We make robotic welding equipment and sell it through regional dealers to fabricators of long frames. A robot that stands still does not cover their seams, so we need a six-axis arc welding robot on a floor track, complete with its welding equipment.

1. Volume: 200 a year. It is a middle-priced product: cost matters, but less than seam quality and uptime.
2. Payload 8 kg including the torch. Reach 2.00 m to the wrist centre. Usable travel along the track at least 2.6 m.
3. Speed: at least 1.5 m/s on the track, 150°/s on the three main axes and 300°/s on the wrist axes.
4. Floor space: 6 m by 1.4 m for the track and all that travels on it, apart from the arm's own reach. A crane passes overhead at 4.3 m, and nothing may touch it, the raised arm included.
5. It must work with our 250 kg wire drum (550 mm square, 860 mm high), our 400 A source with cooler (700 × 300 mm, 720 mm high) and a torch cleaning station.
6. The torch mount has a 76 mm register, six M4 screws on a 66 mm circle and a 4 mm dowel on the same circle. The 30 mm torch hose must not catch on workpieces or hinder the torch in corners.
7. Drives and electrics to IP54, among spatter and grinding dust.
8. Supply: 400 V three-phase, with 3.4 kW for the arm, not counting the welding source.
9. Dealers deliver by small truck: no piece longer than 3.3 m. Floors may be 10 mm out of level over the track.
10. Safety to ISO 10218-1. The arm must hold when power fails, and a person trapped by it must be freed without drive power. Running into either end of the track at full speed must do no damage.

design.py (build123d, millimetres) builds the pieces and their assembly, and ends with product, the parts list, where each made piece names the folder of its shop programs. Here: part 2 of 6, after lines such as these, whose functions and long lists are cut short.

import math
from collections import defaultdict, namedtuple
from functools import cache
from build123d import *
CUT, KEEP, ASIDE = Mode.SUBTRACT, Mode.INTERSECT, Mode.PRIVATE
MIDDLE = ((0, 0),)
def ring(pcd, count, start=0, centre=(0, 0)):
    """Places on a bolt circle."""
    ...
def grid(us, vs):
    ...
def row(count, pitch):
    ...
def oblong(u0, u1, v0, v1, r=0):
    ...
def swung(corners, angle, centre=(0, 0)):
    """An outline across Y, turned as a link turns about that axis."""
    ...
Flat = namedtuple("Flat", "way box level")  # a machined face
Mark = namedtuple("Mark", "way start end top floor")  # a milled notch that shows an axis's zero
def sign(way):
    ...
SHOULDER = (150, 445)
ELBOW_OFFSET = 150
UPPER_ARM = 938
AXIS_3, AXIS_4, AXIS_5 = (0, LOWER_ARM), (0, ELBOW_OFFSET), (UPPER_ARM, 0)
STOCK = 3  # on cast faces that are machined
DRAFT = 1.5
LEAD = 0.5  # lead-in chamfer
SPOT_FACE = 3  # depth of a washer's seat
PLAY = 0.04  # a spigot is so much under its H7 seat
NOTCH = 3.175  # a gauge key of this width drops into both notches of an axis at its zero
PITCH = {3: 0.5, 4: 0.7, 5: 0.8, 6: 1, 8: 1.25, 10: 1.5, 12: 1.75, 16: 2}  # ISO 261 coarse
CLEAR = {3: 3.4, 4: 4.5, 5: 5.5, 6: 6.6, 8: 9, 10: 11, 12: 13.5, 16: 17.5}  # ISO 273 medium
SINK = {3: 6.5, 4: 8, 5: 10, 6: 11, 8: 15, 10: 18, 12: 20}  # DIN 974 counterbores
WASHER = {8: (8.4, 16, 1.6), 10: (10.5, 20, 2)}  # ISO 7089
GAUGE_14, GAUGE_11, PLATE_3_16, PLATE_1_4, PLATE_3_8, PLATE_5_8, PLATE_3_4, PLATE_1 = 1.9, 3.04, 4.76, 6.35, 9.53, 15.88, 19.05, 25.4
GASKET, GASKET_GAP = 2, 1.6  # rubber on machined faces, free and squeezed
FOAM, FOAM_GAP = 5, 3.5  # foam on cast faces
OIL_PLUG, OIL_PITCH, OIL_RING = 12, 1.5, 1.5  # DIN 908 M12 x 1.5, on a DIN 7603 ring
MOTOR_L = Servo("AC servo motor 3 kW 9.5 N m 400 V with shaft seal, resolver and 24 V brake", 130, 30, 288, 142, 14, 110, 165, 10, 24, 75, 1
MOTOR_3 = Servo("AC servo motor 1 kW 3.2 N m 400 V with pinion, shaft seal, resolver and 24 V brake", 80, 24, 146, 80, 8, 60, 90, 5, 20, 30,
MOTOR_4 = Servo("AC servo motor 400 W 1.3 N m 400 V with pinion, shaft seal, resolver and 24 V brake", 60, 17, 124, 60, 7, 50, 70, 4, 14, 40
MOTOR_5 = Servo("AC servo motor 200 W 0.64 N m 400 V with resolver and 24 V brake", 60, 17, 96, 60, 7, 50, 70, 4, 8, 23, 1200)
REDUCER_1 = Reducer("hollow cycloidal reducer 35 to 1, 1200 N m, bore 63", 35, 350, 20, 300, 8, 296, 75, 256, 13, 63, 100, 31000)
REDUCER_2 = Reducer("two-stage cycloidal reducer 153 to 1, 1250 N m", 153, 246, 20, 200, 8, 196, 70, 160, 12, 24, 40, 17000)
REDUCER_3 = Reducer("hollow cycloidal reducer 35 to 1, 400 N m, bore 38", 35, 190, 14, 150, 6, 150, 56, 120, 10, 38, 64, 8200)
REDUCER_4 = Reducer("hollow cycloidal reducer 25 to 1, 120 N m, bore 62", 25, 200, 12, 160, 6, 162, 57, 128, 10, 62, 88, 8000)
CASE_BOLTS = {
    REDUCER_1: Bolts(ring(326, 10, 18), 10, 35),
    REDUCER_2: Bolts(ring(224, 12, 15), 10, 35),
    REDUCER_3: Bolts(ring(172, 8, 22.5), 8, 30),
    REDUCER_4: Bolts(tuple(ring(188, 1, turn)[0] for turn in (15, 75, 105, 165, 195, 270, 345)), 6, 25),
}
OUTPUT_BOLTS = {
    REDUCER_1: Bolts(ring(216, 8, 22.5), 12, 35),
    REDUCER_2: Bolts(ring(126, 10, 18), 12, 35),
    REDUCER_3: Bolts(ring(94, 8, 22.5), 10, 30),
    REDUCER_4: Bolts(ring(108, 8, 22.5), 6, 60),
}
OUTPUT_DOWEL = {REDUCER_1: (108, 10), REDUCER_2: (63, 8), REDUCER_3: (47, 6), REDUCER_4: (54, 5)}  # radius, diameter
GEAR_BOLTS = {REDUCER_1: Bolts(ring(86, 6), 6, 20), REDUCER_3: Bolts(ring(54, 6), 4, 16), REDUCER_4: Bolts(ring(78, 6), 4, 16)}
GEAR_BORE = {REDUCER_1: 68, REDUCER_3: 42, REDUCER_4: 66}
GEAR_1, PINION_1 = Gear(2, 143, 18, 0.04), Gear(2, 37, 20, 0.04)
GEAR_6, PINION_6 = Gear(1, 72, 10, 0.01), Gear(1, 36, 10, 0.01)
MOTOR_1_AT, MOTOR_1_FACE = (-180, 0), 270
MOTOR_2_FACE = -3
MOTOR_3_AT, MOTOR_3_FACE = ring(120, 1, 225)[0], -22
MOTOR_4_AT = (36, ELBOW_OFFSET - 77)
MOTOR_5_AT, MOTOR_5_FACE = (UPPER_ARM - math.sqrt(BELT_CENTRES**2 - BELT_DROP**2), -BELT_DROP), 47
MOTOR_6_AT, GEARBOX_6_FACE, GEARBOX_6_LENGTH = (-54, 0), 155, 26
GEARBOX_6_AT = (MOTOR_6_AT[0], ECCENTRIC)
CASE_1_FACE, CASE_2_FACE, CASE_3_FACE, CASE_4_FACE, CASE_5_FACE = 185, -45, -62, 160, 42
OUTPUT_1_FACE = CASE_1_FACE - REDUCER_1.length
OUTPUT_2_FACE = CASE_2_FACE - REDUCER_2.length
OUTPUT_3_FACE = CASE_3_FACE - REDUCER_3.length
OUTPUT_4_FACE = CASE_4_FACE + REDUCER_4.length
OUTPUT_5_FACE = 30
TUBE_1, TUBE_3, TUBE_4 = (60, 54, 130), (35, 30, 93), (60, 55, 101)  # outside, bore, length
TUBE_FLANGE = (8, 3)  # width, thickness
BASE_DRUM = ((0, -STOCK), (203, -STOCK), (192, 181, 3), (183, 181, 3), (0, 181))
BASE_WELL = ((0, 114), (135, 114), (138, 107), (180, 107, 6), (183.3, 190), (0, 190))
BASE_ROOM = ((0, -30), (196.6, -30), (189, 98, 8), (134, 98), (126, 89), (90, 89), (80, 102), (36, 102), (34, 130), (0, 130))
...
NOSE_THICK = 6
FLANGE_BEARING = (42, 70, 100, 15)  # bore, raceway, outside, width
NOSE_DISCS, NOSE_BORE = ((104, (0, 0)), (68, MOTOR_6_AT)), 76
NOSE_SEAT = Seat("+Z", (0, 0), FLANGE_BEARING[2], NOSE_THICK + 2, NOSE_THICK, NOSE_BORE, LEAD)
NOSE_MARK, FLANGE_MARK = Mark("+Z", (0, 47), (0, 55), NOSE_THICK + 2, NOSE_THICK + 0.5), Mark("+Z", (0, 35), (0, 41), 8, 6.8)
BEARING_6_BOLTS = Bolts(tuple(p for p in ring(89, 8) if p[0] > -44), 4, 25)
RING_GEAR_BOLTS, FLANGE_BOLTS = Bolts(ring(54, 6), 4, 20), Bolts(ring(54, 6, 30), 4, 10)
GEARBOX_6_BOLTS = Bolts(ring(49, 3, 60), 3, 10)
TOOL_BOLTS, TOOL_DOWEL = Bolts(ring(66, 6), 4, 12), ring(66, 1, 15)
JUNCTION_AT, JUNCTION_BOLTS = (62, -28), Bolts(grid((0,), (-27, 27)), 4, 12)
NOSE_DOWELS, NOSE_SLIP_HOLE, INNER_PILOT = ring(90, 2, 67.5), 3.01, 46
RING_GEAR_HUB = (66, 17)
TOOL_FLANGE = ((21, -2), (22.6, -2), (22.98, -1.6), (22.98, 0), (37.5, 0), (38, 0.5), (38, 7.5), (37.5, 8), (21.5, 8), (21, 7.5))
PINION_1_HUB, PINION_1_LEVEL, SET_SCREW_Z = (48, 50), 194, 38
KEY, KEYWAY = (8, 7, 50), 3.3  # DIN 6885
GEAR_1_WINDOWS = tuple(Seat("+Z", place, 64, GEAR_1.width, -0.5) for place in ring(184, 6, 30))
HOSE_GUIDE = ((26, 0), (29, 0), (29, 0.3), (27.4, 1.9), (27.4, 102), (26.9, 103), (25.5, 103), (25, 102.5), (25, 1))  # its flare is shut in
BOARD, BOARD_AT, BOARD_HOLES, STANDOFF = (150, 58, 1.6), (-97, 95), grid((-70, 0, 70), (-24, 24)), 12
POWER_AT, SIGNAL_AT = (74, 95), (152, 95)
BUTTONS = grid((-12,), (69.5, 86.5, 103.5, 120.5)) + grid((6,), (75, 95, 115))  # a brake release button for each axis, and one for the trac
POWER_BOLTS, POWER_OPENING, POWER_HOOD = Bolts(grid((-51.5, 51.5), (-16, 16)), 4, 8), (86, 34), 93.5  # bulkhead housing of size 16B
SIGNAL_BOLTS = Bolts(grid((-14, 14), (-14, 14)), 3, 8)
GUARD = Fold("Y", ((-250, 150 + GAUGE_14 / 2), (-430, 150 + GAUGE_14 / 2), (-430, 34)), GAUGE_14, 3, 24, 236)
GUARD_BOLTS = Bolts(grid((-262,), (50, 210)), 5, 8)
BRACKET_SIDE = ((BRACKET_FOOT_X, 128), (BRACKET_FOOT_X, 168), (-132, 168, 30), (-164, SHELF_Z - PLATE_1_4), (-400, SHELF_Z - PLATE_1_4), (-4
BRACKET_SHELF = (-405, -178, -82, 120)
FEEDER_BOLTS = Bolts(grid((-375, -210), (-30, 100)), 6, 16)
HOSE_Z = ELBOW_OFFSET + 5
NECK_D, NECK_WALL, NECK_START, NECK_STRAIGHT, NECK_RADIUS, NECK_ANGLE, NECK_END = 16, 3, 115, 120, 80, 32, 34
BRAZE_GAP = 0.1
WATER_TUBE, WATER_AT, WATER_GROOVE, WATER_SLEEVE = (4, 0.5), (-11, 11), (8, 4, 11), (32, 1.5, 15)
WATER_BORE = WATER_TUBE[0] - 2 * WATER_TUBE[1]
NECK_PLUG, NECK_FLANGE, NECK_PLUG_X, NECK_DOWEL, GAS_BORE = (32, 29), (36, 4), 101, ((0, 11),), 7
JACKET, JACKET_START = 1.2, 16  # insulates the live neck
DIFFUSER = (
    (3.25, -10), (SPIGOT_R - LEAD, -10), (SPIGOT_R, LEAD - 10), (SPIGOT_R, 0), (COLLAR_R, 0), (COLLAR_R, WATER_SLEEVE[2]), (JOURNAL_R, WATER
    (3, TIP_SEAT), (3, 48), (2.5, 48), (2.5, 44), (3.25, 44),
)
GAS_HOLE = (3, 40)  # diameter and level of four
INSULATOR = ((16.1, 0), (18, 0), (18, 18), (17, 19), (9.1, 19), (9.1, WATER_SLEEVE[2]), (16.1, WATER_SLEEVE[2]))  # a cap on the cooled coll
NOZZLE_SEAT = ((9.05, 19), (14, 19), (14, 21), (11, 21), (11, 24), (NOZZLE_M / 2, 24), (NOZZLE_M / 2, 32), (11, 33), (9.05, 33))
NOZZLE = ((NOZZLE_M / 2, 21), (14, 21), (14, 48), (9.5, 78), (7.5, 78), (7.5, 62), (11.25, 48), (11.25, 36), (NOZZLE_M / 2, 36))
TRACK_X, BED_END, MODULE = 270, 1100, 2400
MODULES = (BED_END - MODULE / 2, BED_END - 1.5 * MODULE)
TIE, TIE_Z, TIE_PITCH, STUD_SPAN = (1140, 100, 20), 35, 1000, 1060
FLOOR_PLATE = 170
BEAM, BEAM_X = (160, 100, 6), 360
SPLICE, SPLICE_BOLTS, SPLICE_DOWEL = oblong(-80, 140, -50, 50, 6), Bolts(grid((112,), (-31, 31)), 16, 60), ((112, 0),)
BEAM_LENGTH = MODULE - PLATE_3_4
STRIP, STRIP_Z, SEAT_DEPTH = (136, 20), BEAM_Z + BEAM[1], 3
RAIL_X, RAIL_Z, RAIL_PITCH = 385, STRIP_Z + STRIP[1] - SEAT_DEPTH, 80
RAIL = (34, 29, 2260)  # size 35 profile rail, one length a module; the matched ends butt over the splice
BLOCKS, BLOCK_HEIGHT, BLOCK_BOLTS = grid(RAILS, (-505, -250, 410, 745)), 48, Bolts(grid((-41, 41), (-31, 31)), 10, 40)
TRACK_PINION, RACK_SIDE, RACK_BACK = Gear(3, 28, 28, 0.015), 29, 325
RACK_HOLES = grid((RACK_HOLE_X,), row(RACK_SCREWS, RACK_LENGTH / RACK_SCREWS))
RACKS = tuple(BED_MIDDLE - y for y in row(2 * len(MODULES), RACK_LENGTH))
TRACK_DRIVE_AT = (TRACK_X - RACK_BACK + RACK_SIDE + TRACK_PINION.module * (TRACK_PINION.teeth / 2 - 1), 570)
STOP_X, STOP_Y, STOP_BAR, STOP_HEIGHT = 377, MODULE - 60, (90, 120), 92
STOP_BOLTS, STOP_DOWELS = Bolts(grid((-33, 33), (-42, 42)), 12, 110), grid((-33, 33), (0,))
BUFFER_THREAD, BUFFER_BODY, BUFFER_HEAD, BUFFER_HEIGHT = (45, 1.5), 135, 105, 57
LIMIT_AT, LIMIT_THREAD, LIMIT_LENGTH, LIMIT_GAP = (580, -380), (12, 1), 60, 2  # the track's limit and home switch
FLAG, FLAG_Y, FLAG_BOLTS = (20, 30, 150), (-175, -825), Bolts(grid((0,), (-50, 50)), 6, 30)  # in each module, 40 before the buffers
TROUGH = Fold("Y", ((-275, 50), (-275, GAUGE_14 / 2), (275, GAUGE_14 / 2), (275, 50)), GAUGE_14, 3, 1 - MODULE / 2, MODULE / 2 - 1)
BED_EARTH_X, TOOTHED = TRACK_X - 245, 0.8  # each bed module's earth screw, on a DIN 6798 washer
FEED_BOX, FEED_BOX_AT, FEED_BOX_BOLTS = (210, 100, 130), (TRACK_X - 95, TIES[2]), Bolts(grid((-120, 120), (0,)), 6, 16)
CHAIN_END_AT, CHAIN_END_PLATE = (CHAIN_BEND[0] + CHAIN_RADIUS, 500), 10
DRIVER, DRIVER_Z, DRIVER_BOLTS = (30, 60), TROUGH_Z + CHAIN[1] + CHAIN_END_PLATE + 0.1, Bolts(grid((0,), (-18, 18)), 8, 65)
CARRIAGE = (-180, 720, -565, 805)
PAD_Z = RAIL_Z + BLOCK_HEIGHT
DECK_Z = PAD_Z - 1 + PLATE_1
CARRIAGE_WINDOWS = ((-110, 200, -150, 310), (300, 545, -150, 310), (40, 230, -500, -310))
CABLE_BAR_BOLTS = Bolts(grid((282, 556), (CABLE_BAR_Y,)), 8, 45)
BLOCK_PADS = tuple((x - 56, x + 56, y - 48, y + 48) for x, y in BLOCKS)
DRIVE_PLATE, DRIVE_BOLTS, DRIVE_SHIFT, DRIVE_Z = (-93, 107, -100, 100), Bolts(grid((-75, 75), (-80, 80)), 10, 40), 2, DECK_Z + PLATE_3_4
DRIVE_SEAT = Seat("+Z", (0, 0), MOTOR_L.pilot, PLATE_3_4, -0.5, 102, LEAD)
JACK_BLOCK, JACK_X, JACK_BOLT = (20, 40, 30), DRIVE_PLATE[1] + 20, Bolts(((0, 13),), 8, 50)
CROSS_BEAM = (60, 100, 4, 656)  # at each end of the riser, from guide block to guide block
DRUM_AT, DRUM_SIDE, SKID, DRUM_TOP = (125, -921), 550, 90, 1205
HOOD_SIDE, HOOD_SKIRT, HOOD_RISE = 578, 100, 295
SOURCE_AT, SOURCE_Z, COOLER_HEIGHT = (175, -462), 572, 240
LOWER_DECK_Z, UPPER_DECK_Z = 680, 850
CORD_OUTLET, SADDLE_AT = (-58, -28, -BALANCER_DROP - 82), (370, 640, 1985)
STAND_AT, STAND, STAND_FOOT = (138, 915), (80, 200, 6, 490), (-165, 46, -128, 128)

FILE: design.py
SADDLE = Pos(*SADDLE_AT) * Rot(0, 0, 15)
HOOD = Pos(*DRUM_AT, DRUM_TOP)
HOOD_FACE = Pos(0, -HOOD_SIDE / 2, 8) * Rot(math.degrees(math.atan2(HOOD_RISE - 8, HOOD_SIDE / 2 - 45)), 0, 0) * Pos(0, 145, 0)
COOLER = Pos(*SOURCE_AT, SOURCE_Z)
SOURCE = COOLER * Pos(0, 0, COOLER_HEIGHT)
SERVICE = Pos(*STAND_AT, UPPER_DECK_Z + PLATE_1_4)


# ================================================================ features
AXES = {"X": Vector(1, 0, 0), "Y": Vector(0, 1, 0), "Z": Vector(0, 0, 1)}


def point(axis, level, u=0, v=0):
    return Vector({"X": (level, u, v), "Y": (u, level, v), "Z": (u, v, level)}[axis])


def across(axis, level):
    return {"X": Plane.YZ.offset(level), "Y": Plane.XZ.offset(-level), "Z": Plane.XY.offset(level)}[axis]


def spots(way, level, places=MIDDLE, centre=(0, 0)):
    """Locations on the face that looks that way, their z pointing out of it."""
    axis = way[1]
    side = AXES["Y" if axis == "X" else "X"]
    return [Plane(point(axis, level, u + centre[0], v + centre[1]), side, AXES[axis] * sign(way)).location for u, v in places]


def spot(way, level, centre=(0, 0)):
    return spots(way, level, centre=centre)[0]


def outline(corners):
    """A sketch of straight lines with rounded corners."""
    tips, turns = [Vector(c[0], c[1]) for c in corners], []
    for k, (tip, corner) in enumerate(zip(tips, corners)):
        radius = corner[2] if len(corner) > 2 else 0
        back, on = (tips[k - 1] - tip).normalized(), (tips[(k + 1) % len(tips)] - tip).normalized()
        half = math.radians(back.get_angle(on)) / 2
        if radius and half < 1.57:
            run = radius / math.tan(half)
            turns.append((tip + back * run, tip + (back + on).normalized() * (radius / math.sin(half) - radius), tip + on * run))
        else:
            turns.append((tip,))
    edges = []
    for turn, following in zip(turns, turns[1:] + turns[:1]):
        if len(turn) == 3:
            edges.append(Edge.make_three_point_arc(*turn))
        edges.append(Edge.make_line(turn[-1], following[0]))
    return Face(Wire(edges))


def prism(axis, corners, start, end, mode=Mode.ADD):
    """Extrudes an outline along an axis."""
    return extrude(across(axis, start) * outline(corners), amount=end - start, dir=AXES[axis], mode=mode)


def block(x0, x1, y0, y1, z0, z1, r=0, mode=Mode.ADD):
    return prism("Z", oblong(x0, x1, y0, y1, r), z0, z1, mode)


def drafted(axis, corners, parting, *ends, edge=0, mode=Mode.ADD):
    """Extrudes an outline from the parting to each end with draft, and rounds the end's edge."""
    for end in ends:
        face, way = across(axis, parting) * outline(corners), AXES[axis] * (end - parting)
        solid = Solid.extrude_taper(face if face.normal_at().dot(way) > 0 else -face, way, DRAFT)
        if edge:
            solid = solid.fillet(edge, solid.faces().sort_by(Axis((0, 0, 0), way))[-1].edges())
        add(solid, mode=mode)


def turned(axis, profile, centre=(0, 0), mode=Mode.ADD):
    """Revolves a profile about an axis."""
    origin, radial = point(axis, 0, *centre), Vector(0, 0, -1) if axis != "Z" else AXES["X"]
    plane = Plane(origin, radial, radial.cross(AXES[axis]))
    return revolve(plane * outline(profile), Axis(origin, AXES[axis]), mode=mode)


def disc(axis, d, start, end, centre=(0, 0), bore=0, mode=Mode.ADD):
    return turned(axis, oblong(bore / 2, d / 2, start, end), centre, mode)


def lofted(axis, rows, wall=0, parting=None, edge=0, mode=Mode.ADD):
    """Lofts rounded sections, less a wall. Their flanks lean in from the parting; edge rounds the smaller end."""
    lean, sections = math.tan(math.radians(DRAFT)), []
    for level, u0, u1, v0, v1, r in rows:
        u0, u1, v0, v1, r = u0 + wall, u1 - wall, v0 + wall, v1 - wall, r - wall
        corners = oblong(u0, u1, v0, v1, r)
        if parting is not None:
            low, high = lean * (parting - v0), lean * (v1 - parting)
            corners = ((u0 + low, v0, r), (u1 - low, v0, r), (u1, parting), (u1 - high, v1, r), (u0 + high, v1, r), (u0, parting))
        sections.append((across(axis, level) * outline(corners)).outer_wire())
    solid = Solid.make_loft(sections, ruled=len(rows) == 2)
    if edge:
        ends = solid.faces().sort_by(Axis((0, 0, 0), AXES[axis]))
        solid = solid.fillet(edge, min(ends[0], ends[-1], key=lambda face: face.area).edges())
    return add(solid, mode=mode)


def bore_out(way, level, places, profile, centre=(0, 0)):
    cutter = turned("Z", profile, mode=ASIDE).solid()
    add([place * cutter for place in spots(way, level, places, centre)], mode=CUT)


def drilled(way, level, places, d, depth, centre=(0, 0)):
    bore_out(way, level, places, oblong(0, d / 2, -depth, 0), centre)


def counterbored(way, level, places, m, depth, sunk, centre=(0, 0), washer=False):
    r = (WASHER[m][1] + 1 if washer else SINK[m]) / 2
    bore_out(way, level, places, ((0, 0), (r, 0), (r, -sunk), (CLEAR[m] / 2, -sunk), (CLEAR[m] / 2, -depth), (0, -depth)), centre)


def tapped(way, level, places, m, depth, centre=(0, 0)):
    """Blind threads, with the tap drill's run-out and point."""
    core, floor = (m - PITCH[m]) / 2, -depth - 2 * PITCH[m]
    tip = floor - core * math.tan(math.radians(20))
    bore_out(way, level, places, ((0, 0), (m / 2, 0), (m / 2, -depth), (core, -depth), (core, floor), (0, tip)), centre)


def reamed(way, level, places, d, depth, centre=(0, 0)):
    """Blind H7 holes for dowels."""
    bore_out(way, level, places, ((0, 0), (d / 2, 0), (d / 2, -depth), (0, -depth - d / 2 * math.tan(math.radians(20)))), centre)


def machine(*cuts):
    """Cuts a casting's faces, seats and zero notches."""
    for cut in cuts:
        axis, out = cut.way[1], sign(cut.way)
        if isinstance(cut, Flat):
            prism(axis, oblong(*cut.box, 8), cut.level, cut.level + out * (STOCK + 1), CUT)
        elif isinstance(cut, Mark):
            (u0, u1), (v0, v1) = map(sorted, zip(cut.start, cut.end))
            prism(axis, oblong(u0 - NOTCH / 2, u1 + NOTCH / 2, v0 - NOTCH / 2, v1 + NOTCH / 2, 1.58), cut.floor, cut.top, CUT)
        else:
            r = cut.d / 2
            mouth = ((r, cut.top - out * cut.lead), (r + cut.lead, cut.top)) if cut.lead else ((r, cut.top),)
            turned(axis, ((0, cut.floor), (r, cut.floor), *mouth, (0, cut.top)), cut.centre, CUT)


def motor_holes(motor, start=45):
    return ring(motor.pcd, 4, start)


def dowel_hole(reducer, way, level, centre=(0, 0)):
    radius, d = OUTPUT_DOWEL[reducer]
    reamed(way, level, ((radius, 0),), d, d + 3, centre)


# ================================================================ castings of the arm
@cache
def base_skin():
    with BuildPart() as skin:
        turned("Z", BASE_DRUM)
        lofted("Z", BASE_BOX, edge=10)
        for foot in BASE_FEET:
            drafted("Z", foot, -STOCK, FOOT_THICK + 2, edge=2.5)
        prism("X", oblong(*PANEL, 8), PANEL_X, PANEL_X + 12)
        disc("X", 26, PANEL_X, PANEL_X + 10, DRAIN_PORT)
        for x, foot, top in BASE_RIBS:
            lofted("Z", ((-STOCK, x - 7, x + 7, -foot, foot, 3), (150, x - 3.5, x + 3.5, -top, top, 3)))
        turned("Z", BASE_WELL, mode=CUT)
    return skin.part


@cache
def base_core():
    with BuildPart() as core:
        lofted("Z", BASE_BOX_ROOM, edge=5)
        turned("Z", ((0, 98), (189, 98), (191, 160), (0, 160)), mode=CUT)
        prism("Y", FEED_PAD, *FEED_PAD_Y, CUT)
        turned("Z", BASE_ROOM)
        prism("X", oblong(*PANEL_WINDOW, 8), PANEL_X - 10, PANEL_X + 25)
    return core.part


def make_base():
    bolts = OUTPUT_BOLTS[REDUCER_1]
    with BuildPart() as base:
        add(base_skin())
        add(base_core(), mode=CUT)
        machine(BASE_SOLE, *BASE_SEATS, BASE_MARK)
        drilled("+Z", FOOT_THICK, FOOT_BOLTS.places, CLEAR[16], FOOT_THICK)
        drilled("+Z", OUTPUT_1_FACE, bolts.places, CLEAR[bolts.m], 20)
        dowel_hole(REDUCER_1, "+Z", OUTPUT_1_FACE)
        tapped("-X", PANEL_X, PANEL_BOLTS.places, 5, 9)
        drilled("-X", PANEL_X, (DRAIN_PORT,), OIL_PLUG, 13)
        drilled("+Z", BASE_BOX[1][0], GUARD_BOLTS.places, 5, 8)
        drilled("+Z", BASE_BOX[1][0], BATTERY_BOLTS.places, CLEAR[5], 8, BATTERY_AT)
        drilled("+Z", BASE_BOX[1][0], [(-STOP_1_RADIUS - v, u) for u, v in STOP_HOUSING_BOLTS.places], CLEAR[12], 8)
        drilled("+Z", OUTPUT_1_FACE, (DRAIN_AT,), DRAIN_WAY, 10)
        tapped("-Z", BASE_SEATS[0].floor, GRIP_BOLTS.places, GRIP_BOLTS.m, GRIP_THREAD)
        reamed("-Z", 0, FOOT_DOWELS, 12, 13)
    return base.part


@cache
def frame_skin():
    x, half = MOTOR_1_AT[0], MOTOR_L.plate / 2 + 2
    with BuildPart() as skin:
        turned("Z", FRAME_FOOT)
        drafted("Y", FRAME_NECK, 0, *FRAME_NECK_SIDES, edge=12)
        turned("Y", FRAME_BARREL, SHOULDER)
        drafted("Y", FRAME_RIB, 0, -14, 8, edge=3)
        drafted("Y", swung(oblong(-34, 34, -18, RIB_PAD_TOP, 4), RIB_PAD_SLOPE, RIB_PAD_AT), 0, -18, 18)
        drafted("Y", STOP_1_LUG, 0, -20, 20)
        for lug in FRAME_LUGS:
            drafted("Y", lug, FRAME_NECK_SIDES[0] + 12, LOWER_ARM_INSIDE + 4)
        lofted("Z", FRAME_SKIRT, parting=0)
        prism("Y", FRAME_EYE, -20, 20, CUT)
        turned("Z", FRAME_TURRET, MOTOR_1_AT)
        lofted("Z", [(z, x - half - 2, x + half, -half, half, 12) for z in (246, MOTOR_1_FACE + STOCK)], parting=0)
        turned("Y", ((0, 110), (25, 110), (20, OIL_PORT_1_Y + STOCK), (0, OIL_PORT_1_Y + STOCK)), OIL_PORT_1)
        turned("Y", FRAME_RECESS, SHOULDER, CUT)
        turned("Y", FRAME_POCKET, SHOULDER, CUT)
    return skin.part


@cache
def frame_core():
    r = FRAME_WINDOW_D / 2
    with BuildPart() as core:
        turned("Z", FRAME_CHAMBER)
        turned("Z", FRAME_TURRET_ROOM, MOTOR_1_AT)
        prism("Y", FRAME_NECK_ROOM, FRAME_NECK_SIDES[0] + 12, FRAME_NECK_SIDES[1] - 9)
        turned("Y", ((0, -85), (r - 2, -85), (r + 1, 0), (r - 2, 105), (0, 105)), FRAME_WINDOW)
    return core.part


def make_frame():
    with BuildPart() as frame:
        add(frame_skin())
        add(frame_core(), mode=CUT)
        machine(*FRAME_FLATS, *FRAME_SEATS, *FRAME_MARKS)
        tapped("-Z", CASE_1_FACE, CASE_BOLTS[REDUCER_1].places, 10, 18)
        tapped("+Z", MOTOR_1_FACE, motor_holes(MOTOR_L), 10, 18, MOTOR_1_AT)
        tapped("+Y", MOTOR_2_FACE, motor_holes(MOTOR_L), 10, 18, SHOULDER)
        tapped("-Y", CASE_2_FACE, CASE_BOLTS[REDUCER_2].places, 10, 18, SHOULDER)
        tapped("-Z", CASE_1_FACE, ((STOP_1_RADIUS, 0),), STOP_1_PIN[0], STOP_1_PIN[1] + 3.5)
        tapped("+Y", OIL_PORT_1_Y, (PORT_THREAD,), 6, 8)
        with Locations(RIB_PAD):
            tapped("+Z", 0, *RIB_PAD_HOLES)
        drilled("+Y", OIL_PORT_1_Y, (OIL_PORT_1,), OIL_PLUG, 15)
        drilled("+Y", OIL_PORT_1_Y, (OIL_PORT_1,), OIL_PLUG - OIL_PITCH, 54)
        drilled("+Y", MOTOR_2_FACE, OIL_PORTS_2, OIL_PLUG, 28)
    return frame.part


@cache
def lower_arm_skin():
    with BuildPart() as skin:
        lofted("Z", LOWER_ARM_ROWS, parting=LOWER_ARM_PARTING)
        turned("Y", HUB_2)
        turned("Y", HUB_3, AXIS_3)
        drafted("Y", STOP_LUG, LOWER_ARM_INSIDE - 3, -66, edge=3)
        for lug in ARM_LUGS:
            drafted("Y", lug, LOWER_ARM_PARTING, -76, -136)
        for place in HOSE_CLAMPS:
            turned("Y", ((0, -180), (15, -180), (12, HOSE_CLAMP_Y, 2), (0, HOSE_CLAMP_Y)), place)
        turned("Y", HUB_2_POCKET, mode=CUT)
        turned("Y", HUB_3_POCKET, AXIS_3, CUT)
    return skin.part


@cache
def lower_arm_core():
    with BuildPart() as core:
        lofted("Z", LOWER_ARM_ROWS, LOWER_ARM_WALL, LOWER_ARM_PARTING)
        disc("Y", 212, -190, -215, mode=CUT)
        disc("Y", 164, -182, -215, AXIS_3, mode=CUT)
        turned("Y", HUB_2_ROOM)
        turned("Y", HUB_3_ROOM, AXIS_3)
        turned("Y", HUB_2_FLOOR, mode=CUT)
        turned("Y", HUB_3_FLOOR, AXIS_3, CUT)
        for window in LOWER_ARM_WINDOWS:
            drafted("Y", window, LOWER_ARM_INSIDE - 12, -65)
    return core.part

def make_lower_arm():
    with BuildPart() as arm:
        add(lower_arm_skin())
        add(lower_arm_core(), mode=CUT)
        machine(*LOWER_ARM_SEATS, *LOWER_ARM_MARKS)
        drilled("+Y", LOWER_ARM_INSIDE, DAMPER_2_BOLTS.places, DAMPER_2_BOLTS.m, LOWER_ARM_WALL + 1)
        with Locations(*DAMPER_3_SEATS):
            tapped("+Z", 0, MIDDLE, DAMPER_3_BOLT.m, 13)
        for reducer, face, centre in ((REDUCER_2, OUTPUT_2_FACE, (0, 0)), (REDUCER_3, OUTPUT_3_FACE, AXIS_3)):
            drilled("+Y", face, OUTPUT_BOLTS[reducer].places, CLEAR[OUTPUT_BOLTS[reducer].m], 20, centre)
            dowel_hole(reducer, "+Y", face, centre)
        tapped("-Y", HUB_2_COVER_Y, HUB_2_BOLTS.places, 5, 8)
        tapped("-Y", HUB_3_COVER_Y, HUB_3_BOLTS.places, 5, 8, AXIS_3)
        tapped("-Y", HOSE_CLAMP_Y, HOSE_CLAMPS, 6, 8)
    return arm.part


@cache
def elbow_skin():
    with BuildPart() as skin:
        drafted("Y", ELBOW_TRAY, ELBOW_PARTING, ELBOW_TRAY_Y)
        turned("Y", ELBOW_BARREL)
        prism("X", ELBOW_WALL, ELBOW_WALL_X, ELBOW_FACE_X + STOCK)
        drafted("Y", ((40, -86), (100, -101), (100, 119), (20, 92)), ELBOW_PARTING, -56)
        turned("Y", ((0, -30), (53, -30), (52, MOTOR_3_FACE + STOCK), (0, MOTOR_3_FACE + STOCK)), MOTOR_3_AT)
        drafted("Y", ELBOW_LUG, -50, LOWER_ARM_INSIDE + 3)
        for place in COVER_BOLTS.places:
            disc("X", COVER_POST, COVER_RIM_X - STOCK, ELBOW_WALL_X, place)
        for place in REAR_BOLTS.places:
            turned("Y", ((0, ELBOW_TRAY_Y), (COVER_POST / 2 + 0.3, ELBOW_TRAY_Y), (COVER_POST / 2, COVER_RIM_Y + STOCK), (0, COVER_RIM_Y + STOCK)), place)
        turned("Y", ELBOW_CHAMBER, mode=CUT)
    return skin.part


def make_elbow_housing():
    with BuildPart() as housing:
        add(elbow_skin())
        machine(ELBOW_FLAT, *ELBOW_SEATS, ELBOW_MARK)
        tapped("-Y", CASE_3_FACE, CASE_BOLTS[REDUCER_3].places, 8, 18)
        tapped("+Y", MOTOR_3_FACE, motor_holes(MOTOR_3, 0), 5, 10, MOTOR_3_AT)
        drilled("+Y", OIL_PORT_3_Y, OIL_PORTS_3, OIL_PLUG, 12)
        tapped("+X", ELBOW_FACE_X, ELBOW_BOLTS.places + CHAMBER_BOLTS.places, 8, 18)
        reamed("+X", ELBOW_FACE_X, ELBOW_DOWELS, 6, 9)
        tapped("-X", COVER_RIM_X, COVER_BOLTS.places, 5, 14)
        drilled("+Y", COVER_RIM_Y, REAR_BOLTS.places, CLEAR[5], COVER_RIM_Y - ELBOW_PARTING)
        tapped("-X", ELBOW_WALL_X, JUNCTION_BOLTS.places, 4, 9, JUNCTION_AT)
    return housing.part


@cache
def elbow_cover_skin():
    with BuildPart() as skin:
        lofted("X", COVER_ROWS, edge=18)
        for y, z in COVER_BOLTS.places:
            lofted("X", ((-60, y - 7.5, y + 20, z - 8, z + 8, 7.5), (COVER_RIM_X - 18, y - 5, y + 20, z - 5.5, z + 5.5, 5)), mode=CUT)
        block(-120, 120, -80, COVER_RIM_Y - STOCK, -120, 130, mode=CUT)
    return skin.part


@cache
def elbow_cover_core():
    (rear, *small), (front, *large) = COVER_ROWS
    with BuildPart() as core:
        lofted("X", ((rear + COVER_WALL, *small), (front + 1, *large)), COVER_WALL, edge=14)
        for y, z in COVER_BOLTS.places:
            prism("X", oblong(y - 11, y + 20, z - 11.5, z + 11.5, 9), rear, front + 2, CUT)
        for x, z in REAR_BOLTS.places:
            prism("Y", oblong(x - 20, x + 7, z - 7, z + 7, 6), -80, -2, CUT)
    return core.part


def make_elbow_cover():
    x0, x1, y = COVER_NOTCH
    with BuildPart() as cover:
        add(elbow_cover_skin())
        add(elbow_cover_core(), mode=CUT)
        machine(*COVER_FLATS)
        block(x0, x1, COVER_RIM_Y, y, 100, 130, mode=CUT)
        drilled("+X", COVER_RIM_X, COVER_BOLTS.places, CLEAR[5], 19)
        tapped("-Y", COVER_RIM_Y, REAR_BOLTS.places, 5, 12)
    return cover.part


@cache
def gear_housing_skin():
    with BuildPart() as hood:
        turned("X", GEAR_HOUSING_HOOD, AXIS_4)
        prism("Y", ((120, 192), (60, 202), (60, 30), (120, 30)), -110, 110, CUT)
    with BuildPart() as skin:
        drafted("X", GEAR_HOUSING_SLAB, GEAR_HOUSING_PARTING, ELBOW_FACE_X - STOCK, 158)
        drafted("X", GEAR_HOUSING_POCKET, 159, GEAR_HOUSING_WEB, edge=2, mode=CUT)
        turned("X", GEAR_HOUSING_RING, AXIS_4)
        turned("X", ((0, 120), (34, 120), (32, 163), (0, 163)), MOTOR_4_AT)
        turned("X", ((0, 130), (11, 130), (9, GAUGE_POST_X + STOCK), (0, GAUGE_POST_X + STOCK)), GAUGE_POST)
        add(hood.part)
        turned("X", GEAR_HOUSING_CHAMBER, AXIS_4, CUT)
        turned("X", ((0, 100), (29, 100), (27, GEAR_HOUSING_PARTING), (28, 130), (0, 130)), AXIS_4, CUT)
    return skin.part


def make_gear_housing():
    with BuildPart() as housing:
        add(gear_housing_skin())
        machine(GEAR_HOUSING_FLAT, *GEAR_HOUSING_SEATS, GEAR_HOUSING_MARK)
        tapped("+X", CASE_4_FACE, CASE_BOLTS[REDUCER_4].places, 6, 15, AXIS_4)
        counterbored("+X", GEAR_HOUSING_WEB, ELBOW_BOLTS.places, 8, 25, SPOT_FACE, washer=True)
        counterbored("+X", CHAMBER_FLOOR, CHAMBER_BOLTS.places, 8, 18, SPOT_FACE, washer=True)
        tapped("+X", GAUGE_POST_X, (GAUGE_POST,), 8, 14)
        tapped("-X", ELBOW_FACE_X, motor_holes(MOTOR_4), 4, 11, MOTOR_4_AT)
        drilled("-X", ELBOW_FACE_X, OIL_PORTS_4, OIL_PLUG, 18)
        tapped("-X", ELBOW_FACE_X, BRACKET_BOLTS.places, 6, 13)
        reamed("-X", ELBOW_FACE_X, ELBOW_DOWELS, 6, 9)
    return housing.part


@cache
def upper_arm_skin():
    with BuildPart() as skin:
        lofted("X", ROOT_ROWS, parting=0)
        turned("X", ((0, 210), (86, 210), (86, 246, 4), (70, 256), (0, 256)))
        lofted("X", BEAM_ROWS, parting=0)
        prism("Y", oblong(*SIDE_COVER, 12), 40, SIDE_Y + STOCK)
        turned("X", COLLAR)
        lofted("X", [(x, 10, 81.5, -62, 56, 16) for x in (794, FORK_X + STOCK)], parting=0)
        drafted("Z", oblong(216, 262, -18, 18, 6), 60, 92, edge=3)  # zero mark pad
        lofted("X", ROOT_PAD, parting=60)
    return skin.part


@cache
def upper_arm_core():
    (x, *mouth) = ROOT_ROWS[-1]
    with BuildPart() as core:
        lofted("X", (*ROOT_ROWS[:-1], (x + 2, *mouth)), UPPER_ARM_WALL, 0)
        block(200, 238, -90, 90, -90, 90, mode=CUT)
        block(BEAM_ROWS[0][0], 440, -4, 90, -90, 90, mode=CUT)
        lofted("X", BEAM_ROOM_ROWS, parting=0)
        prism("Y", oblong(*SIDE_WINDOW, 8), 20, SIDE_Y + 20)
        turned("X", ((0, 190), (27, 190), (27, 228), (34, 240), (0, 240)))
        for x0, x1 in MOTOR_POSTS:
            block(x0, x1, 32, MOTOR_5_FACE + STOCK, -90, 0, 3, CUT)
    return core.part


def make_upper_arm():
    with BuildPart() as arm:
        add(upper_arm_skin())
        add(upper_arm_core(), mode=CUT)
        turned("X", COLLAR_BORE, mode=CUT)
        machine(*UPPER_ARM_FLATS, *UPPER_ARM_SEATS, UPPER_ARM_MARK)
        tapped("-X", OUTPUT_4_FACE, OUTPUT_BOLTS[REDUCER_4].places, 6, 14)
        dowel_hole(REDUCER_4, "-X", OUTPUT_4_FACE)
        tapped("+X", FORK_X, FORK_BOLTS.places, 8, 16)
        reamed("+X", FORK_X, FORK_DOWELS, 6, 9)
        tapped("+Y", SIDE_Y, SIDE_BOLTS.places, 4, 8)
        tapped("+Y", MOTOR_5_FACE, MOTOR_PLATE_BOLTS.places, 4, 9)
    return arm.part


@cache
def fork_skin():
    with BuildPart() as skin:
        turned("X", FORK_FLANGE)
        prism("X", oblong(10, 81, -62, 56, 16), FORK_X - STOCK, FORK_FLANGE_X - 1)
        drafted("Y", LEFT_CHEEK, CHEEK_Y + STOCK, FORK_GAP, edge=8)
        turned("Y", ((0, FORK_GAP), (CHEEK_R, FORK_GAP, 5), (CHEEK_R, CHEEK_Y + STOCK), (0, CHEEK_Y + STOCK)), AXIS_5)
        drafted("Y", RIGHT_CHEEK, -FORK_GAP, RIGHT_CHEEK_Y + 1, edge=7)
        turned("Y", ((0, -FORK_GAP), (32, -FORK_GAP, 3), (32, RIGHT_CHEEK_Y - STOCK), (0, RIGHT_CHEEK_Y - STOCK)), AXIS_5)
    return skin.part


@cache
def fork_core():
    with BuildPart() as core:
        turned("X", ((0, 790), (31, 790), (31, 822), (33, 831), (33, UPPER_ARM), (0, UPPER_ARM)))
        turned("Y", ((0, 0), (38, 0), (38, 45), (49, 45), (49, 95), (0, 95)), AXIS_5)
        prism("Y", BELT_POCKET, 46, 95)
    return core.part


def make_wrist_fork():
    with BuildPart() as fork:
        add(fork_skin())
        add(fork_core(), mode=CUT)
        machine(*FORK_FLATS, *FORK_SEATS, FORK_MARK)
        prism("X", oblong(*BELT_SLOT, 12.7 / 2), FORK_X, BELT_SLOT_END, CUT)
        counterbored("+X", FORK_FLANGE_X, FORK_BOLTS.places, 8, 20, SPOT_FACE, washer=True)
        reamed("-X", FORK_X, FORK_DOWELS, 6, 9)
        drilled("+Y", CASE_5_FACE, CASE_5_BOLTS.places, 4, 9, AXIS_5)
        tapped("+Y", CHEEK_Y, BELT_COVER_BOLTS.places, 4, 11)
        tapped("-Y", RIGHT_CHEEK_Y, TRUNNION_BOLTS.places, 5, 12, AXIS_5)
    return fork.part


@cache
def belt_cover_skin():
    rim = CHEEK_Y - STOCK
    with BuildPart() as skin:
        drafted("Y", BELT_COVER, rim, BELT_COVER_Y, edge=2)
        turned("Y", ((0, rim), (CHEEK_R, rim), (CHEEK_R - 0.5, BELT_COVER_Y, 1), (50, BELT_COVER_Y), (47, 84, 2), (38, 84, 2), (35, 81), (26, 81), (23, 84, 2), (0, 84)), AXIS_5)
        turned("Y", ((0, rim - 1), (46, rim - 1), (44, 76, 2), (0, 76)), AXIS_5, CUT)
    return skin.part


def make_belt_cover():
    with BuildPart() as cover:
        add(belt_cover_skin())
        machine(BELT_COVER_FLAT)
        drilled("-Y", CHEEK_Y, BELT_COVER_BOLTS.places, CLEAR[4], 8)
    return cover.part


@cache
def wrist_skin():
    with BuildPart() as skin:
        lofted("X", WRIST_EARS)
        disc("Y", 2 * EAR_R, RIGHT_EAR_Y - STOCK, OUTPUT_5_FACE + STOCK)
        turned("X", WRIST_BARREL)
        turned("X", WRIST_POD, MOTOR_6_AT)
    return skin.part


@cache
def wrist_core():
    with BuildPart() as core:
        block(-60, 68, *EAR_GAP, -45, 45, 8)
        turned("X", WRIST_BORE, (-0.5, 0))
        turned("X", WRIST_POD_ROOM, MOTOR_6_AT)
        prism("Y", oblong(55, 78, -12, 12, 5), -45, -10)  # way for the plug of motor 6
    return core.part


def make_wrist_body():
    with BuildPart() as body:
        add(wrist_skin())
        add(wrist_core(), mode=CUT)
        machine(WRIST_FLAT, *WRIST_SEATS, WRIST_MARK)
        drilled("+Y", OUTPUT_5_FACE, OUTPUT_5_BOLTS.places, CLEAR[5], 9)
        drilled("+Y", OUTPUT_5_FACE, MIDDLE, 12, 9)
        drilled("+Y", OUTPUT_5_FACE, OUTPUT_5_DOWELS, 5, 9)
        tapped("+X", WRIST_FACE_X, BEARING_6_BOLTS.places, 4, 10)
        reamed("+X", WRIST_FACE_X, NOSE_DOWELS, 3, 5.5)
        tapped("+X", GEARBOX_6_FACE, GEARBOX_6_BOLTS.places, 3, 7, GEARBOX_6_AT)
    return body.part


# ================================================================ gears, turned and milled pieces of the arm
def toothed(gear, start):
    """Extrudes a 20 degree involute spur gear with a tooth on its x axis."""
    pitch = gear.module * gear.teeth / 2
    base, tip, root = pitch * math.cos(math.radians(20)), pitch + gear.module, pitch - 1.25 * gear.module
    foot = max(base, root)

    def involute(r):
        angle = math.acos(min(base / r, 1))
        return math.tan(angle) - angle

    def flank(k, side, r):
        turn = 2 * math.pi * k / gear.teeth + side * ((math.pi * gear.module / 2 - gear.thin) / (2 * pitch) + involute(pitch) - involute(r))
        return Vector(r * math.cos(turn), r * math.sin(turn), start)

    edges = []
    for k in range(gear.teeth):
        for side in (-1, 1):
            edges.append(Edge.make_three_point_arc(*(flank(k, side, r) for r in (foot, pitch, tip))))
            if foot > root:
                edges.append(Edge.make_line(flank(k, side, root), flank(k, side, foot)))
        edges += [Edge.make_line(flank(k, -1, tip), flank(k, 1, tip)), Edge.make_line(flank(k, 1, root), flank(k + 1, -1, root))]
    extrude(Face(Wire(edges)), amount=gear.width, dir=AXES["Z"])


def make_centre_gear(gear, reducer):
    bolts, r = GEAR_BOLTS[reducer], GEAR_BORE[reducer] / 2
    with BuildPart() as wheel:
        toothed(gear, 0)
        turned("Z", ((0, 0), (r + LEAD, 0), (r, LEAD), (r, gear.width - 1), (r + 1, gear.width), (0, gear.width)), mode=CUT)
        counterbored("+Z", gear.width, bolts.places, bolts.m, gear.width, bolts.m + 1)
        if gear == GEAR_1:
            machine(*GEAR_1_WINDOWS)
    return wheel.part


def make_pinion_1():
    hub, length = PINION_1_HUB
    r = MOTOR_L.shaft / 2
    with BuildPart() as pinion:
        toothed(PINION_1, 0)
        turned("Z", ((0, 0), (hub / 2, 0), (hub / 2, length - 1), (hub / 2 - 1, length), (0, length)))
        turned("Z", ((0, 0), (r, 0), (r, length - LEAD), (r + LEAD, length), (0, length)), mode=CUT)
        block(0, r + KEYWAY, -KEY[0] / 2, KEY[0] / 2, 0, length, mode=CUT)
        drilled("+X", hub / 2, ((0, SET_SCREW_Z),), 6, 10)
    return pinion.part


def make_ring_gear():
    hub, length = RING_GEAR_HUB
    pilot = (INNER_PILOT - PLAY) / 2
    with BuildPart() as gear:
        toothed(GEAR_6, 0)
        turned("Z", ((0, 0), (hub / 2, 0), (hub / 2, length), (pilot, length), (pilot, length + 1.6), (pilot - 0.4, length + 2), (0, length + 2)))
        drilled("-Z", 0, MIDDLE, FLANGE_BEARING[0], length + 2)
        counterbored("-Z", 0, RING_GEAR_BOLTS.places, 4, length, 4.5)
    return gear.part


def make_turned(profile):
    with BuildPart() as piece:
        turned("Z", profile)
    return piece.part


def tube_profile(outside, bore, length):
    """A cable tube: its flange is shut in between carrier and link, and its other end runs in a lip seal."""
    r, inner, rim = outside / 2, bore / 2, outside / 2 + TUBE_FLANGE[0] - PLAY
    return ((inner + 2, 0), (rim, 0), (rim, TUBE_FLANGE[1]), (r, TUBE_FLANGE[1]), (r, length - 1.5), (r - 0.6, length), (inner + LEAD, length), (inner, length - LEAD), (inner, 2))


def make_cable_tube(size):
    return make_turned(tube_profile(*size))


def make_hose_guide():
    return make_turned(HOSE_GUIDE)


def make_grease_sleeve():
    outside, bore, length = GREASE_SLEEVE
    with BuildPart() as sleeve:
        disc("Z", outside - 2 * PLAY, 0, length, bore=bore)
        chamfer(sleeve.faces().sort_by(Axis.Z)[0].edges(), LEAD)
    return sleeve.part


def make_trunnion():
    with BuildPart() as trunnion:
        turned("Z", TRUNNION)
        drilled("-Z", 0, TRUNNION_BOLTS.places, CLEAR[5], 6)
    return trunnion.part


def make_tool_flange():
    with BuildPart() as flange:
        turned("Z", TOOL_FLANGE)
        counterbored("+Z", 8, FLANGE_BOLTS.places, 4, 8, 4.5)
        drilled("+Z", 8, TOOL_BOLTS.places, 4, 8)
        reamed("+Z", 8, TOOL_DOWEL, 4, 6)
        machine(FLANGE_MARK)
    return flange.part


def make_nose_plate():
    with BuildPart() as plate:
        for d, centre in NOSE_DISCS:
            disc("Z", d, 0, NOSE_THICK + 2, centre)
        fillet([edge for edge in plate.edges().filter_by(Axis.Z) if abs(edge.center().Y) > 1], 8)
        machine(NOSE_SEAT, NOSE_MARK)
        drilled("-Z", 0, MIDDLE, NOSE_BORE, NOSE_THICK)
        drilled("-Z", 0, BEARING_6_BOLTS.places, CLEAR[4], NOSE_THICK)
        reamed("-Z", 0, NOSE_DOWELS, NOSE_SLIP_HOLE, 4.5)
    return plate.part


def round_axis_1(half, width):
    """A curved slot on the stop pin's circle."""
    with BuildSketch(mode=ASIDE) as slot:
        with BuildLine(mode=ASIDE):
            arc = CenterArc((0, -STOP_1_RADIUS), STOP_1_RADIUS, 90 - half, 2 * half)
        SlotArc(arc, width)
    return slot.sketch.face()


def make_stop_housing():
    with BuildPart() as housing:
        extrude(round_axis_1(*STOP_HOUSING), amount=PLATE_5_8, dir=AXES["Z"])
        extrude(round_axis_1(*STOP_GROOVE), amount=STOP_GROOVE_DEPTH, dir=AXES["Z"], mode=CUT)
        extrude(round_axis_1(*STOP_SLOT), amount=PLATE_5_8, dir=AXES["Z"], mode=CUT)
        counterbored("+Z", PLATE_5_8, STOP_HOUSING_BOLTS.places, STOP_HOUSING_BOLTS.m, PLATE_5_8, STOP_HOUSING_SINK)
    return housing.part


def make_stop_slider():
    with BuildPart() as slider:
        extrude(round_axis_1(*SLIDER), amount=SLIDER_THICK, dir=AXES["Z"])
        disc("Z", SLIDER_POST[0], 0, SLIDER_POST[1])
    return slider.part


# ================================================================ sheet pieces of the arm
def make_hub_cover(bolts, gland=0):
    with BuildPart() as cover:
        disc("Z", 2 * math.hypot(*bolts.places[0]) + 18, 0, PLATE_3_16, bore=gland)
        drilled("-Z", 0, bolts.places, CLEAR[5], PLATE_3_16)
    return cover.part


def make_hub_gasket(bolts):
    pcd = 2 * math.hypot(*bolts.places[0])
    with BuildPart() as gasket:
        disc("Z", pcd + 18, 0, GASKET, bore=pcd - 18)
        drilled("-Z", 0, bolts.places, CLEAR[5], GASKET)
    return gasket.part


def make_side_cover():
    with BuildPart() as cover:
        prism("Y", oblong(*SIDE_COVER, 12), 0, GAUGE_14)
        drilled("-Y", 0, SIDE_BOLTS.places, CLEAR[4], GAUGE_14)
    return cover.part


def make_side_gasket():
    with BuildPart() as gasket:
        prism("Y", oblong(*SIDE_COVER, 12), 0, GASKET)
        prism("Y", oblong(*SIDE_WINDOW, 8), 0, GASKET, CUT)
        drilled("-Y", 0, SIDE_BOLTS.places, CLEAR[4], GASKET)
    return gasket.part


def make_belt_gasket():
    with BuildPart() as gasket:
        prism("Y", BELT_COVER, 0, GASKET)
        disc("Y", 2 * CHEEK_R, 0, GASKET, AXIS_5)
        disc("Y", 100, 0, GASKET, AXIS_5, mode=CUT)
        prism("Y", BELT_POCKET, 0, GASKET, CUT)
        drilled("-Y", 0, BELT_COVER_BOLTS.places, CLEAR[4], GASKET)
    return gasket.part


def make_front_boot():
    _, y, _, z0, z1, r = ROOT_ROWS[-1]
    with BuildPart() as boot:
        prism("X", ((y, z0, r), (-2, z0), (-2, z1), (y, z1, r)), 0, BOOT)
        for d, place in FRONT_BOOT_HOLES:
            drilled("-X", 0, (place,), d, BOOT)
    return boot.part


def make_rear_boot():
    with BuildPart() as boot:
        prism("X", ((-39, -26), (39, -26), (39, 39, 36), (-39, 39, 36)), 0, BOOT)
        drilled("-X", 0, ((0, HOSE_Z - ELBOW_OFFSET),), HOSE_D, BOOT)
        for d, (_, y) in WRIST_LEADS:
            drilled("-X", 0, ((y + 12, -19),), d, BOOT)
    return boot.part


def make_motor_plate():
    x, z = MOTOR_5_AT
    with BuildPart() as plate:
        with BuildSketch(Plane.XZ):
            RectangleRounded(99, 62, 8)
            Circle(MOTOR_5.pilot / 2 + 0.2, mode=CUT)
            with Locations(*motor_holes(MOTOR_5)):
                Circle(2, mode=CUT)
            with Locations(*((u - x, v - z) for u, v in MOTOR_PLATE_BOLTS.places)):
                SlotCenterToCenter(3, 4.8, mode=CUT)  # to tighten the belt
        extrude(amount=-PLATE_3_16)
    return plate.part

def make_connector_plate():
    with BuildPart() as plate:
        prism("X", oblong(*PANEL, 8), 0, PLATE_3_16)
        prism("X", oblong(*(middle + side for middle, size in zip(POWER_AT, POWER_OPENING) for side in row(2, size)), 2), 0, PLATE_3_16, CUT)
        drilled("-X", 0, PANEL_BOLTS.places, CLEAR[5], PLATE_3_16)
        drilled("-X", 0, (SIGNAL_AT,), 22, PLATE_3_16)
        drilled("-X", 0, BUTTONS, 12, PLATE_3_16)
        drilled("-X", 0, POWER_BOLTS.places, 4, PLATE_3_16, POWER_AT)
        drilled("-X", 0, SIGNAL_BOLTS.places, 3, PLATE_3_16, SIGNAL_AT)
        drilled("-X", 0, BOARD_HOLES, 4.2, PLATE_3_16, BOARD_AT)
    return plate.part


def make_connector_gasket():
    with BuildPart() as gasket:
        prism("X", oblong(*PANEL, 8), 0, GASKET)
        prism("X", oblong(*PANEL_WINDOW, 8), 0, GASKET, CUT)
        drilled("-X", 0, PANEL_BOLTS.places, CLEAR[5], GASKET)
    return gasket.part


def make_cover_front_gasket():
    with BuildPart() as gasket:
        prism("X", ((ELBOW_TRAY_Y, -104), (149, -104, 24), (149, 120, 24), (ELBOW_TRAY_Y, 120), (ELBOW_TRAY_Y, 113), (131, 113, 10), (131, -96, 10), (ELBOW_TRAY_Y, -96)), 0, FOAM)
        drilled("-X", 0, COVER_BOLTS.places, COVER_POST + 0.6, FOAM)
    return gasket.part


def make_cover_side_gasket():
    end = ELBOW_WALL_X - FOAM
    with BuildPart() as gasket:
        prism("Y", ((end, 120), (-103, 108, 18), (-103, -101, 18), (end, -103), (end, -96), (-97, -96, 13), (-97, 101, 12), (end, 113)), 0, FOAM)
    return gasket.part


def make_measurement_board():
    with BuildPart() as board:
        with BuildSketch():
            Rectangle(*BOARD[:2])
            with Locations(*BOARD_HOLES):
                Circle(1.6, mode=CUT)
        extrude(amount=BOARD[2])
    return board.part


def folded(fold):
    """Extrudes bent sheet: the middle line thickened to both sides, with a radius at each bend."""
    path = [Vector(*p) for p in fold.path]
    runs = [(b - a).normalized() for a, b in zip(path, path[1:])]
    faces = {1: [], -1: []}
    for tip, before, after in zip(path, runs[:1] + runs, runs + runs[-1:]):
        turn, mitre = before.cross(after).Z, AXES["Z"].cross(before + after) / (1 + before.dot(after))
        for side, corners in faces.items():
            corner = tip + mitre * (side * fold.t / 2)
            corners.append((corner.X, corner.Y, 0 if abs(turn) < 1e-6 else fold.radius + fold.t * (turn * side < 0)))
    prism(fold.axis, faces[1] + faces[-1][::-1], fold.start, fold.end)


def make_connector_guard():
    with BuildPart() as guard:
        folded(GUARD)
        drilled("-Z", BASE_BOX[1][0], GUARD_BOLTS.places, CLEAR[5], GAUGE_14)
    return guard.part


def make_grip_bracket():
    with BuildPart() as bracket:
        folded(GRIP_BRACKET)
        drilled("+Z", BASE_SEATS[0].floor, GRIP_BOLTS.places, CLEAR[6], GAUGE_11)
        drilled("+X", GRIP_X + GAUGE_11 / 2, ((0, GRIP_Z),), TUBE_1[1], GAUGE_11)
    return bracket.part


def make_bracket_side():
    with BuildPart() as side:
        prism("Y", BRACKET_SIDE, -PLATE_1_4 / 2, PLATE_1_4 / 2)
    return side.part


def make_bracket_foot():
    with BuildPart() as foot:
        prism("X", oblong(58, 97, -24, 24, 3), 0, PLATE_3_8)
        drilled("-X", 0, [(y, z - ELBOW_OFFSET) for y, z in BRACKET_BOLTS.places if y > 0], CLEAR[6], PLATE_3_8)
    return foot.part


def make_bracket_shelf():
    with BuildPart() as shelf:
        block(*BRACKET_SHELF, -PLATE_1_4, 0, 8)
        drilled("+Z", 0, FEEDER_BOLTS.places, CLEAR[6], PLATE_1_4)
    return shelf.part


# ================================================================ torch
def make_neck_tube(section, start=0, end=NECK_END):
    with BuildPart() as tube:
        with BuildLine(Plane.XZ):
            straight = Line((start, 0), (NECK_STRAIGHT, 0))
            bend = JernArc(straight @ 1, (1, 0), NECK_RADIUS, -NECK_ANGLE)
            PolarLine(bend @ 1, end, -NECK_ANGLE)
        with BuildSketch(Plane.YZ.offset(start)):
            add(section)
        sweep()
    return tube.part


def make_torch_neck():
    return make_neck_tube(Circle(NECK_D / 2) - Circle(NECK_D / 2 - NECK_WALL))


def make_water_tube():
    return make_neck_tube(Circle(WATER_TUBE[0] / 2) - Circle(WATER_BORE / 2), end=NECK_END + WATER_GROOVE[1])


def make_neck_jacket():
    """Tape, stretched round the neck and its two water tubes after brazing."""
    lean = math.asin((NECK_D - WATER_TUBE[0]) / 2 / WATER_AT[1])

    def round_them(more):
        big, small = NECK_D / 2 + more, WATER_TUBE[0] / 2 + more
        wide, high = big / math.sin(lean), big / math.cos(lean)
        return outline(((wide, 0, small), (0, high, big), (-wide, 0, small), (0, -high, big)))

    return make_neck_tube(round_them(JACKET) - round_them(-0.15), JACKET_START, NECK_END - 0.1)


def make_neck_plug():
    r, length, socket = (NECK_PLUG[0] - PLAY) / 2, NECK_PLUG[1], NECK_PLUG_X + NECK_PLUG[1] - NECK_START
    with BuildPart() as plug:
        turned("Z", ((GAS_BORE / 2, 0), (r - LEAD, 0), (r, LEAD), (r, length), (GAS_BORE / 2, length)))
        disc("Z", NECK_FLANGE[0], length - NECK_FLANGE[1], length, bore=GAS_BORE)
        drilled("+Z", length, MIDDLE, NECK_D + BRAZE_GAP, socket)
        drilled("+Z", length, grid(WATER_AT, (0,)), WATER_TUBE[0] + BRAZE_GAP, socket)
        drilled("+Z", length, grid(WATER_AT, (0,)), WATER_BORE, length)
        reamed("-Z", 0, NECK_DOWEL, 4, 6.5)
    return plug.part


def make_gas_diffuser():
    floor, start, end = WATER_GROOVE
    with BuildPart() as diffuser:
        turned("Z", DIFFUSER)
        disc("Z", WATER_SLEEVE[0], start, end, bore=2 * floor, mode=CUT)
        drilled("-Z", 0, grid((0,), WATER_AT), WATER_TUBE[0] + BRAZE_GAP, start)
        for way in ("+X", "+Y"):
            drilled(way, 7, ((0, GAS_HOLE[1]),), GAS_HOLE[0], 14)
    return diffuser.part


def make_water_sleeve():
    d, wall, length = WATER_SLEEVE
    return make_ring(d - 2 * wall, d, 0, length)


def make_nozzle_seat():
    return make_turned(NOZZLE_SEAT)


def make_nozzle_insulator():
    return make_turned(INSULATOR)


def make_gas_nozzle():
    return make_turned(NOZZLE)


# ================================================================ track
def hollow_section(axis, size, start, end):
    """EN 10219 rectangular hollow section."""
    w, h, wall = size[:3]
    prism(axis, oblong(-w / 2, w / 2, -h / 2, h / 2, 2 * wall), start, end)
    prism(axis, oblong(wall - w / 2, w / 2 - wall, wall - h / 2, h / 2 - wall, wall), start, end, CUT)


def make_floor_plate():
    with BuildPart() as plate:
        block(-FLOOR_PLATE / 2, FLOOR_PLATE / 2, -FLOOR_PLATE / 2, FLOOR_PLATE / 2, 0, PLATE_5_8, 6)
        drilled("-Z", 0, MIDDLE, 16, PLATE_5_8)
        drilled("-Z", 0, grid((58,), (-58, 58)), 18, PLATE_5_8)  # for floor anchors
    return plate.part


def make_cross_tie():
    with BuildPart() as tie:
        block(-TIE[0] / 2, TIE[0] / 2, -TIE[1] / 2, TIE[1] / 2, 0, TIE[2])
        drilled("-Z", 0, grid(row(2, STUD_SPAN), (0,)), CLEAR[16], TIE[2])
        drilled("-Z", 0, FEED_BOX_BOLTS.places, 6, TIE[2], (FEED_BOX_AT[0] - TRACK_X, 0))
        drilled("-Z", 0, ((BED_EARTH_X - TRACK_X, 0),), 8, TIE[2])
    return tie.part


def make_bed_beam():
    with BuildPart() as beam:
        hollow_section("Y", BEAM, -BEAM_LENGTH / 2, BEAM_LENGTH / 2)
    return beam.part


def make_splice_flange():
    with BuildPart() as flange:
        prism("Y", SPLICE, -PLATE_3_4 / 2, PLATE_3_4 / 2)
        drilled("+Y", PLATE_3_4 / 2, SPLICE_BOLTS.places, CLEAR[16], PLATE_3_4)
        drilled("+Y", PLATE_3_4 / 2, SPLICE_DOWEL, 16, PLATE_3_4)  # H7, reamed through both modules
    return flange.part


def strip_seats(rack):
    """The grooves along a strip, from x to x: the rail's, and on the left the rack's."""
    rail = (RAIL_X - BEAM_X) * (-1 if rack else 1)
    seats = [(rail - RAIL[0] / 2 - 0.05, rail + RAIL[0] / 2 + 0.05)]
    return seats + [(BEAM_X - RACK_BACK, STRIP[0] / 2 + 2)] * rack


def make_rail_strip(rack=False):
    width, thick = STRIP
    rail, stop = sum(strip_seats(rack)[0]) / 2, (STOP_X - BEAM_X) * (-1 if rack else 1)
    with BuildPart() as strip:
        block(-width / 2, width / 2, -MODULE / 2, MODULE / 2, 0, thick)
        for x0, x1 in strip_seats(rack):
            block(x0, x1, -MODULE / 2, MODULE / 2, thick - SEAT_DEPTH, thick, mode=CUT)
        drilled("-Z", 0, grid((rail,), row(MODULE // RAIL_PITCH, RAIL_PITCH)), 8, thick)
        for y in row(2, 2 * STOP_Y - MODULE):
            drilled("-Z", 0, STOP_BOLTS.places, STOP_BOLTS.m, thick, (stop, y))
            reamed("+Z", thick, STOP_DOWELS, 12, 13, (stop, y))
        if rack:
            for k, y in enumerate(RACKS):  # both modules' patterns, so that one strip serves either
                drilled("-Z", 0, RACK_HOLES, 8, thick, (BEAM_X - RACK_BACK, y - MODULES[k // 2]))
        else:
            for y in FLAG_Y:
                drilled("-Z", 0, FLAG_BOLTS.places, FLAG_BOLTS.m, thick, (LIMIT_AT[0] - TRACK_X - BEAM_X, y))
    return strip.part


def make_rack_strip():
    return make_rail_strip(rack=True)


def make_end_stop():
    with BuildPart() as stop:
        Box(*STOP_BAR, STOP_HEIGHT, align=(Align.CENTER, Align.CENTER, Align.MIN))
        drilled("-Z", 0, STOP_BOLTS.places, CLEAR[STOP_BOLTS.m], STOP_HEIGHT)
        reamed("-Z", 0, STOP_DOWELS, 12, 13)
        drilled("-Y", -STOP_BAR[1] / 2, ((0, BUFFER_HEIGHT),), BUFFER_THREAD[0] + 0.5, STOP_BAR[1])
    return stop.part


def make_limit_flag():
    width, high, length = FLAG
    with BuildPart() as flag:
        Box(width, length, high, align=(Align.CENTER, Align.CENTER, Align.MIN))
        counterbored("+Z", high, FLAG_BOLTS.places, FLAG_BOLTS.m, high, 12)
    return flag.part


def make_cable_trough():
    with BuildPart() as trough:
        folded(TROUGH)
        drilled("-Z", 0, FEED_BOX_BOLTS.places, CLEAR[6], GAUGE_14, (FEED_BOX_AT[0] - TRACK_X, -TIE_PITCH))
        drilled("-Z", 0, grid((BED_EARTH_X - TRACK_X,), (-TIE_PITCH, TIE_PITCH)), CLEAR[8], GAUGE_14)
    return trough.part


# ================================================================ carriage
def make_carriage_plate():
    with BuildPart() as plate:
        block(*CARRIAGE, DECK_Z - PLATE_1, DECK_Z, 20)
        for window in CARRIAGE_WINDOWS:
            block(*window, DECK_Z - PLATE_1, DECK_Z, 40, CUT)
        for pad, centre in zip(BLOCK_PADS, BLOCKS):
            block(*pad, PAD_Z - 1, PAD_Z, 8, CUT)
            drilled("+Z", DECK_Z, BLOCK_BOLTS.places, CLEAR[10], PLATE_1, centre)
        drilled("+Z", DECK_Z, MIDDLE, DRIVE_SEAT.d + 2 * DRIVE_SHIFT + 2, PLATE_1, TRACK_DRIVE_AT)
        drilled("+Z", DECK_Z, DRIVE_BOLTS.places, 10, PLATE_1, TRACK_DRIVE_AT)
        drilled("+Z", DECK_Z, CABLE_BAR_BOLTS.places, 8, PLATE_1)
        drilled("+Z", DECK_Z, DRIVER_BOLTS.places, CLEAR[8], PLATE_1, CHAIN_END_AT)
        drilled("+Z", DECK_Z, MIDDLE, LIMIT_THREAD[0], PLATE_1, LIMIT_AT)
    return plate.part


def make_cross_beam():
    with BuildPart() as beam:
        hollow_section("X", CROSS_BEAM, -CROSS_BEAM[3] / 2, CROSS_BEAM[3] / 2)
    return beam.part


def make_drive_plate():
    with BuildPart() as plate:
        block(*DRIVE_PLATE, 0, PLATE_3_4, 8)
        machine(DRIVE_SEAT)
        drilled("-Z", 0, motor_holes(MOTOR_L, 0), 10, PLATE_3_4)
        with BuildSketch():
            with Locations(*DRIVE_BOLTS.places):
                SlotCenterToCenter(2 * DRIVE_SHIFT, CLEAR[10])
        extrude(amount=PLATE_3_4, mode=CUT)
    return plate.part


def make_jack_block():
    with BuildPart() as jack:
        Box(*JACK_BLOCK, align=(Align.CENTER, Align.CENTER, Align.MIN))
        drilled("+X", JACK_BLOCK[0] / 2, JACK_BOLT.places, JACK_BOLT.m, JACK_BLOCK[0])
    return jack.part
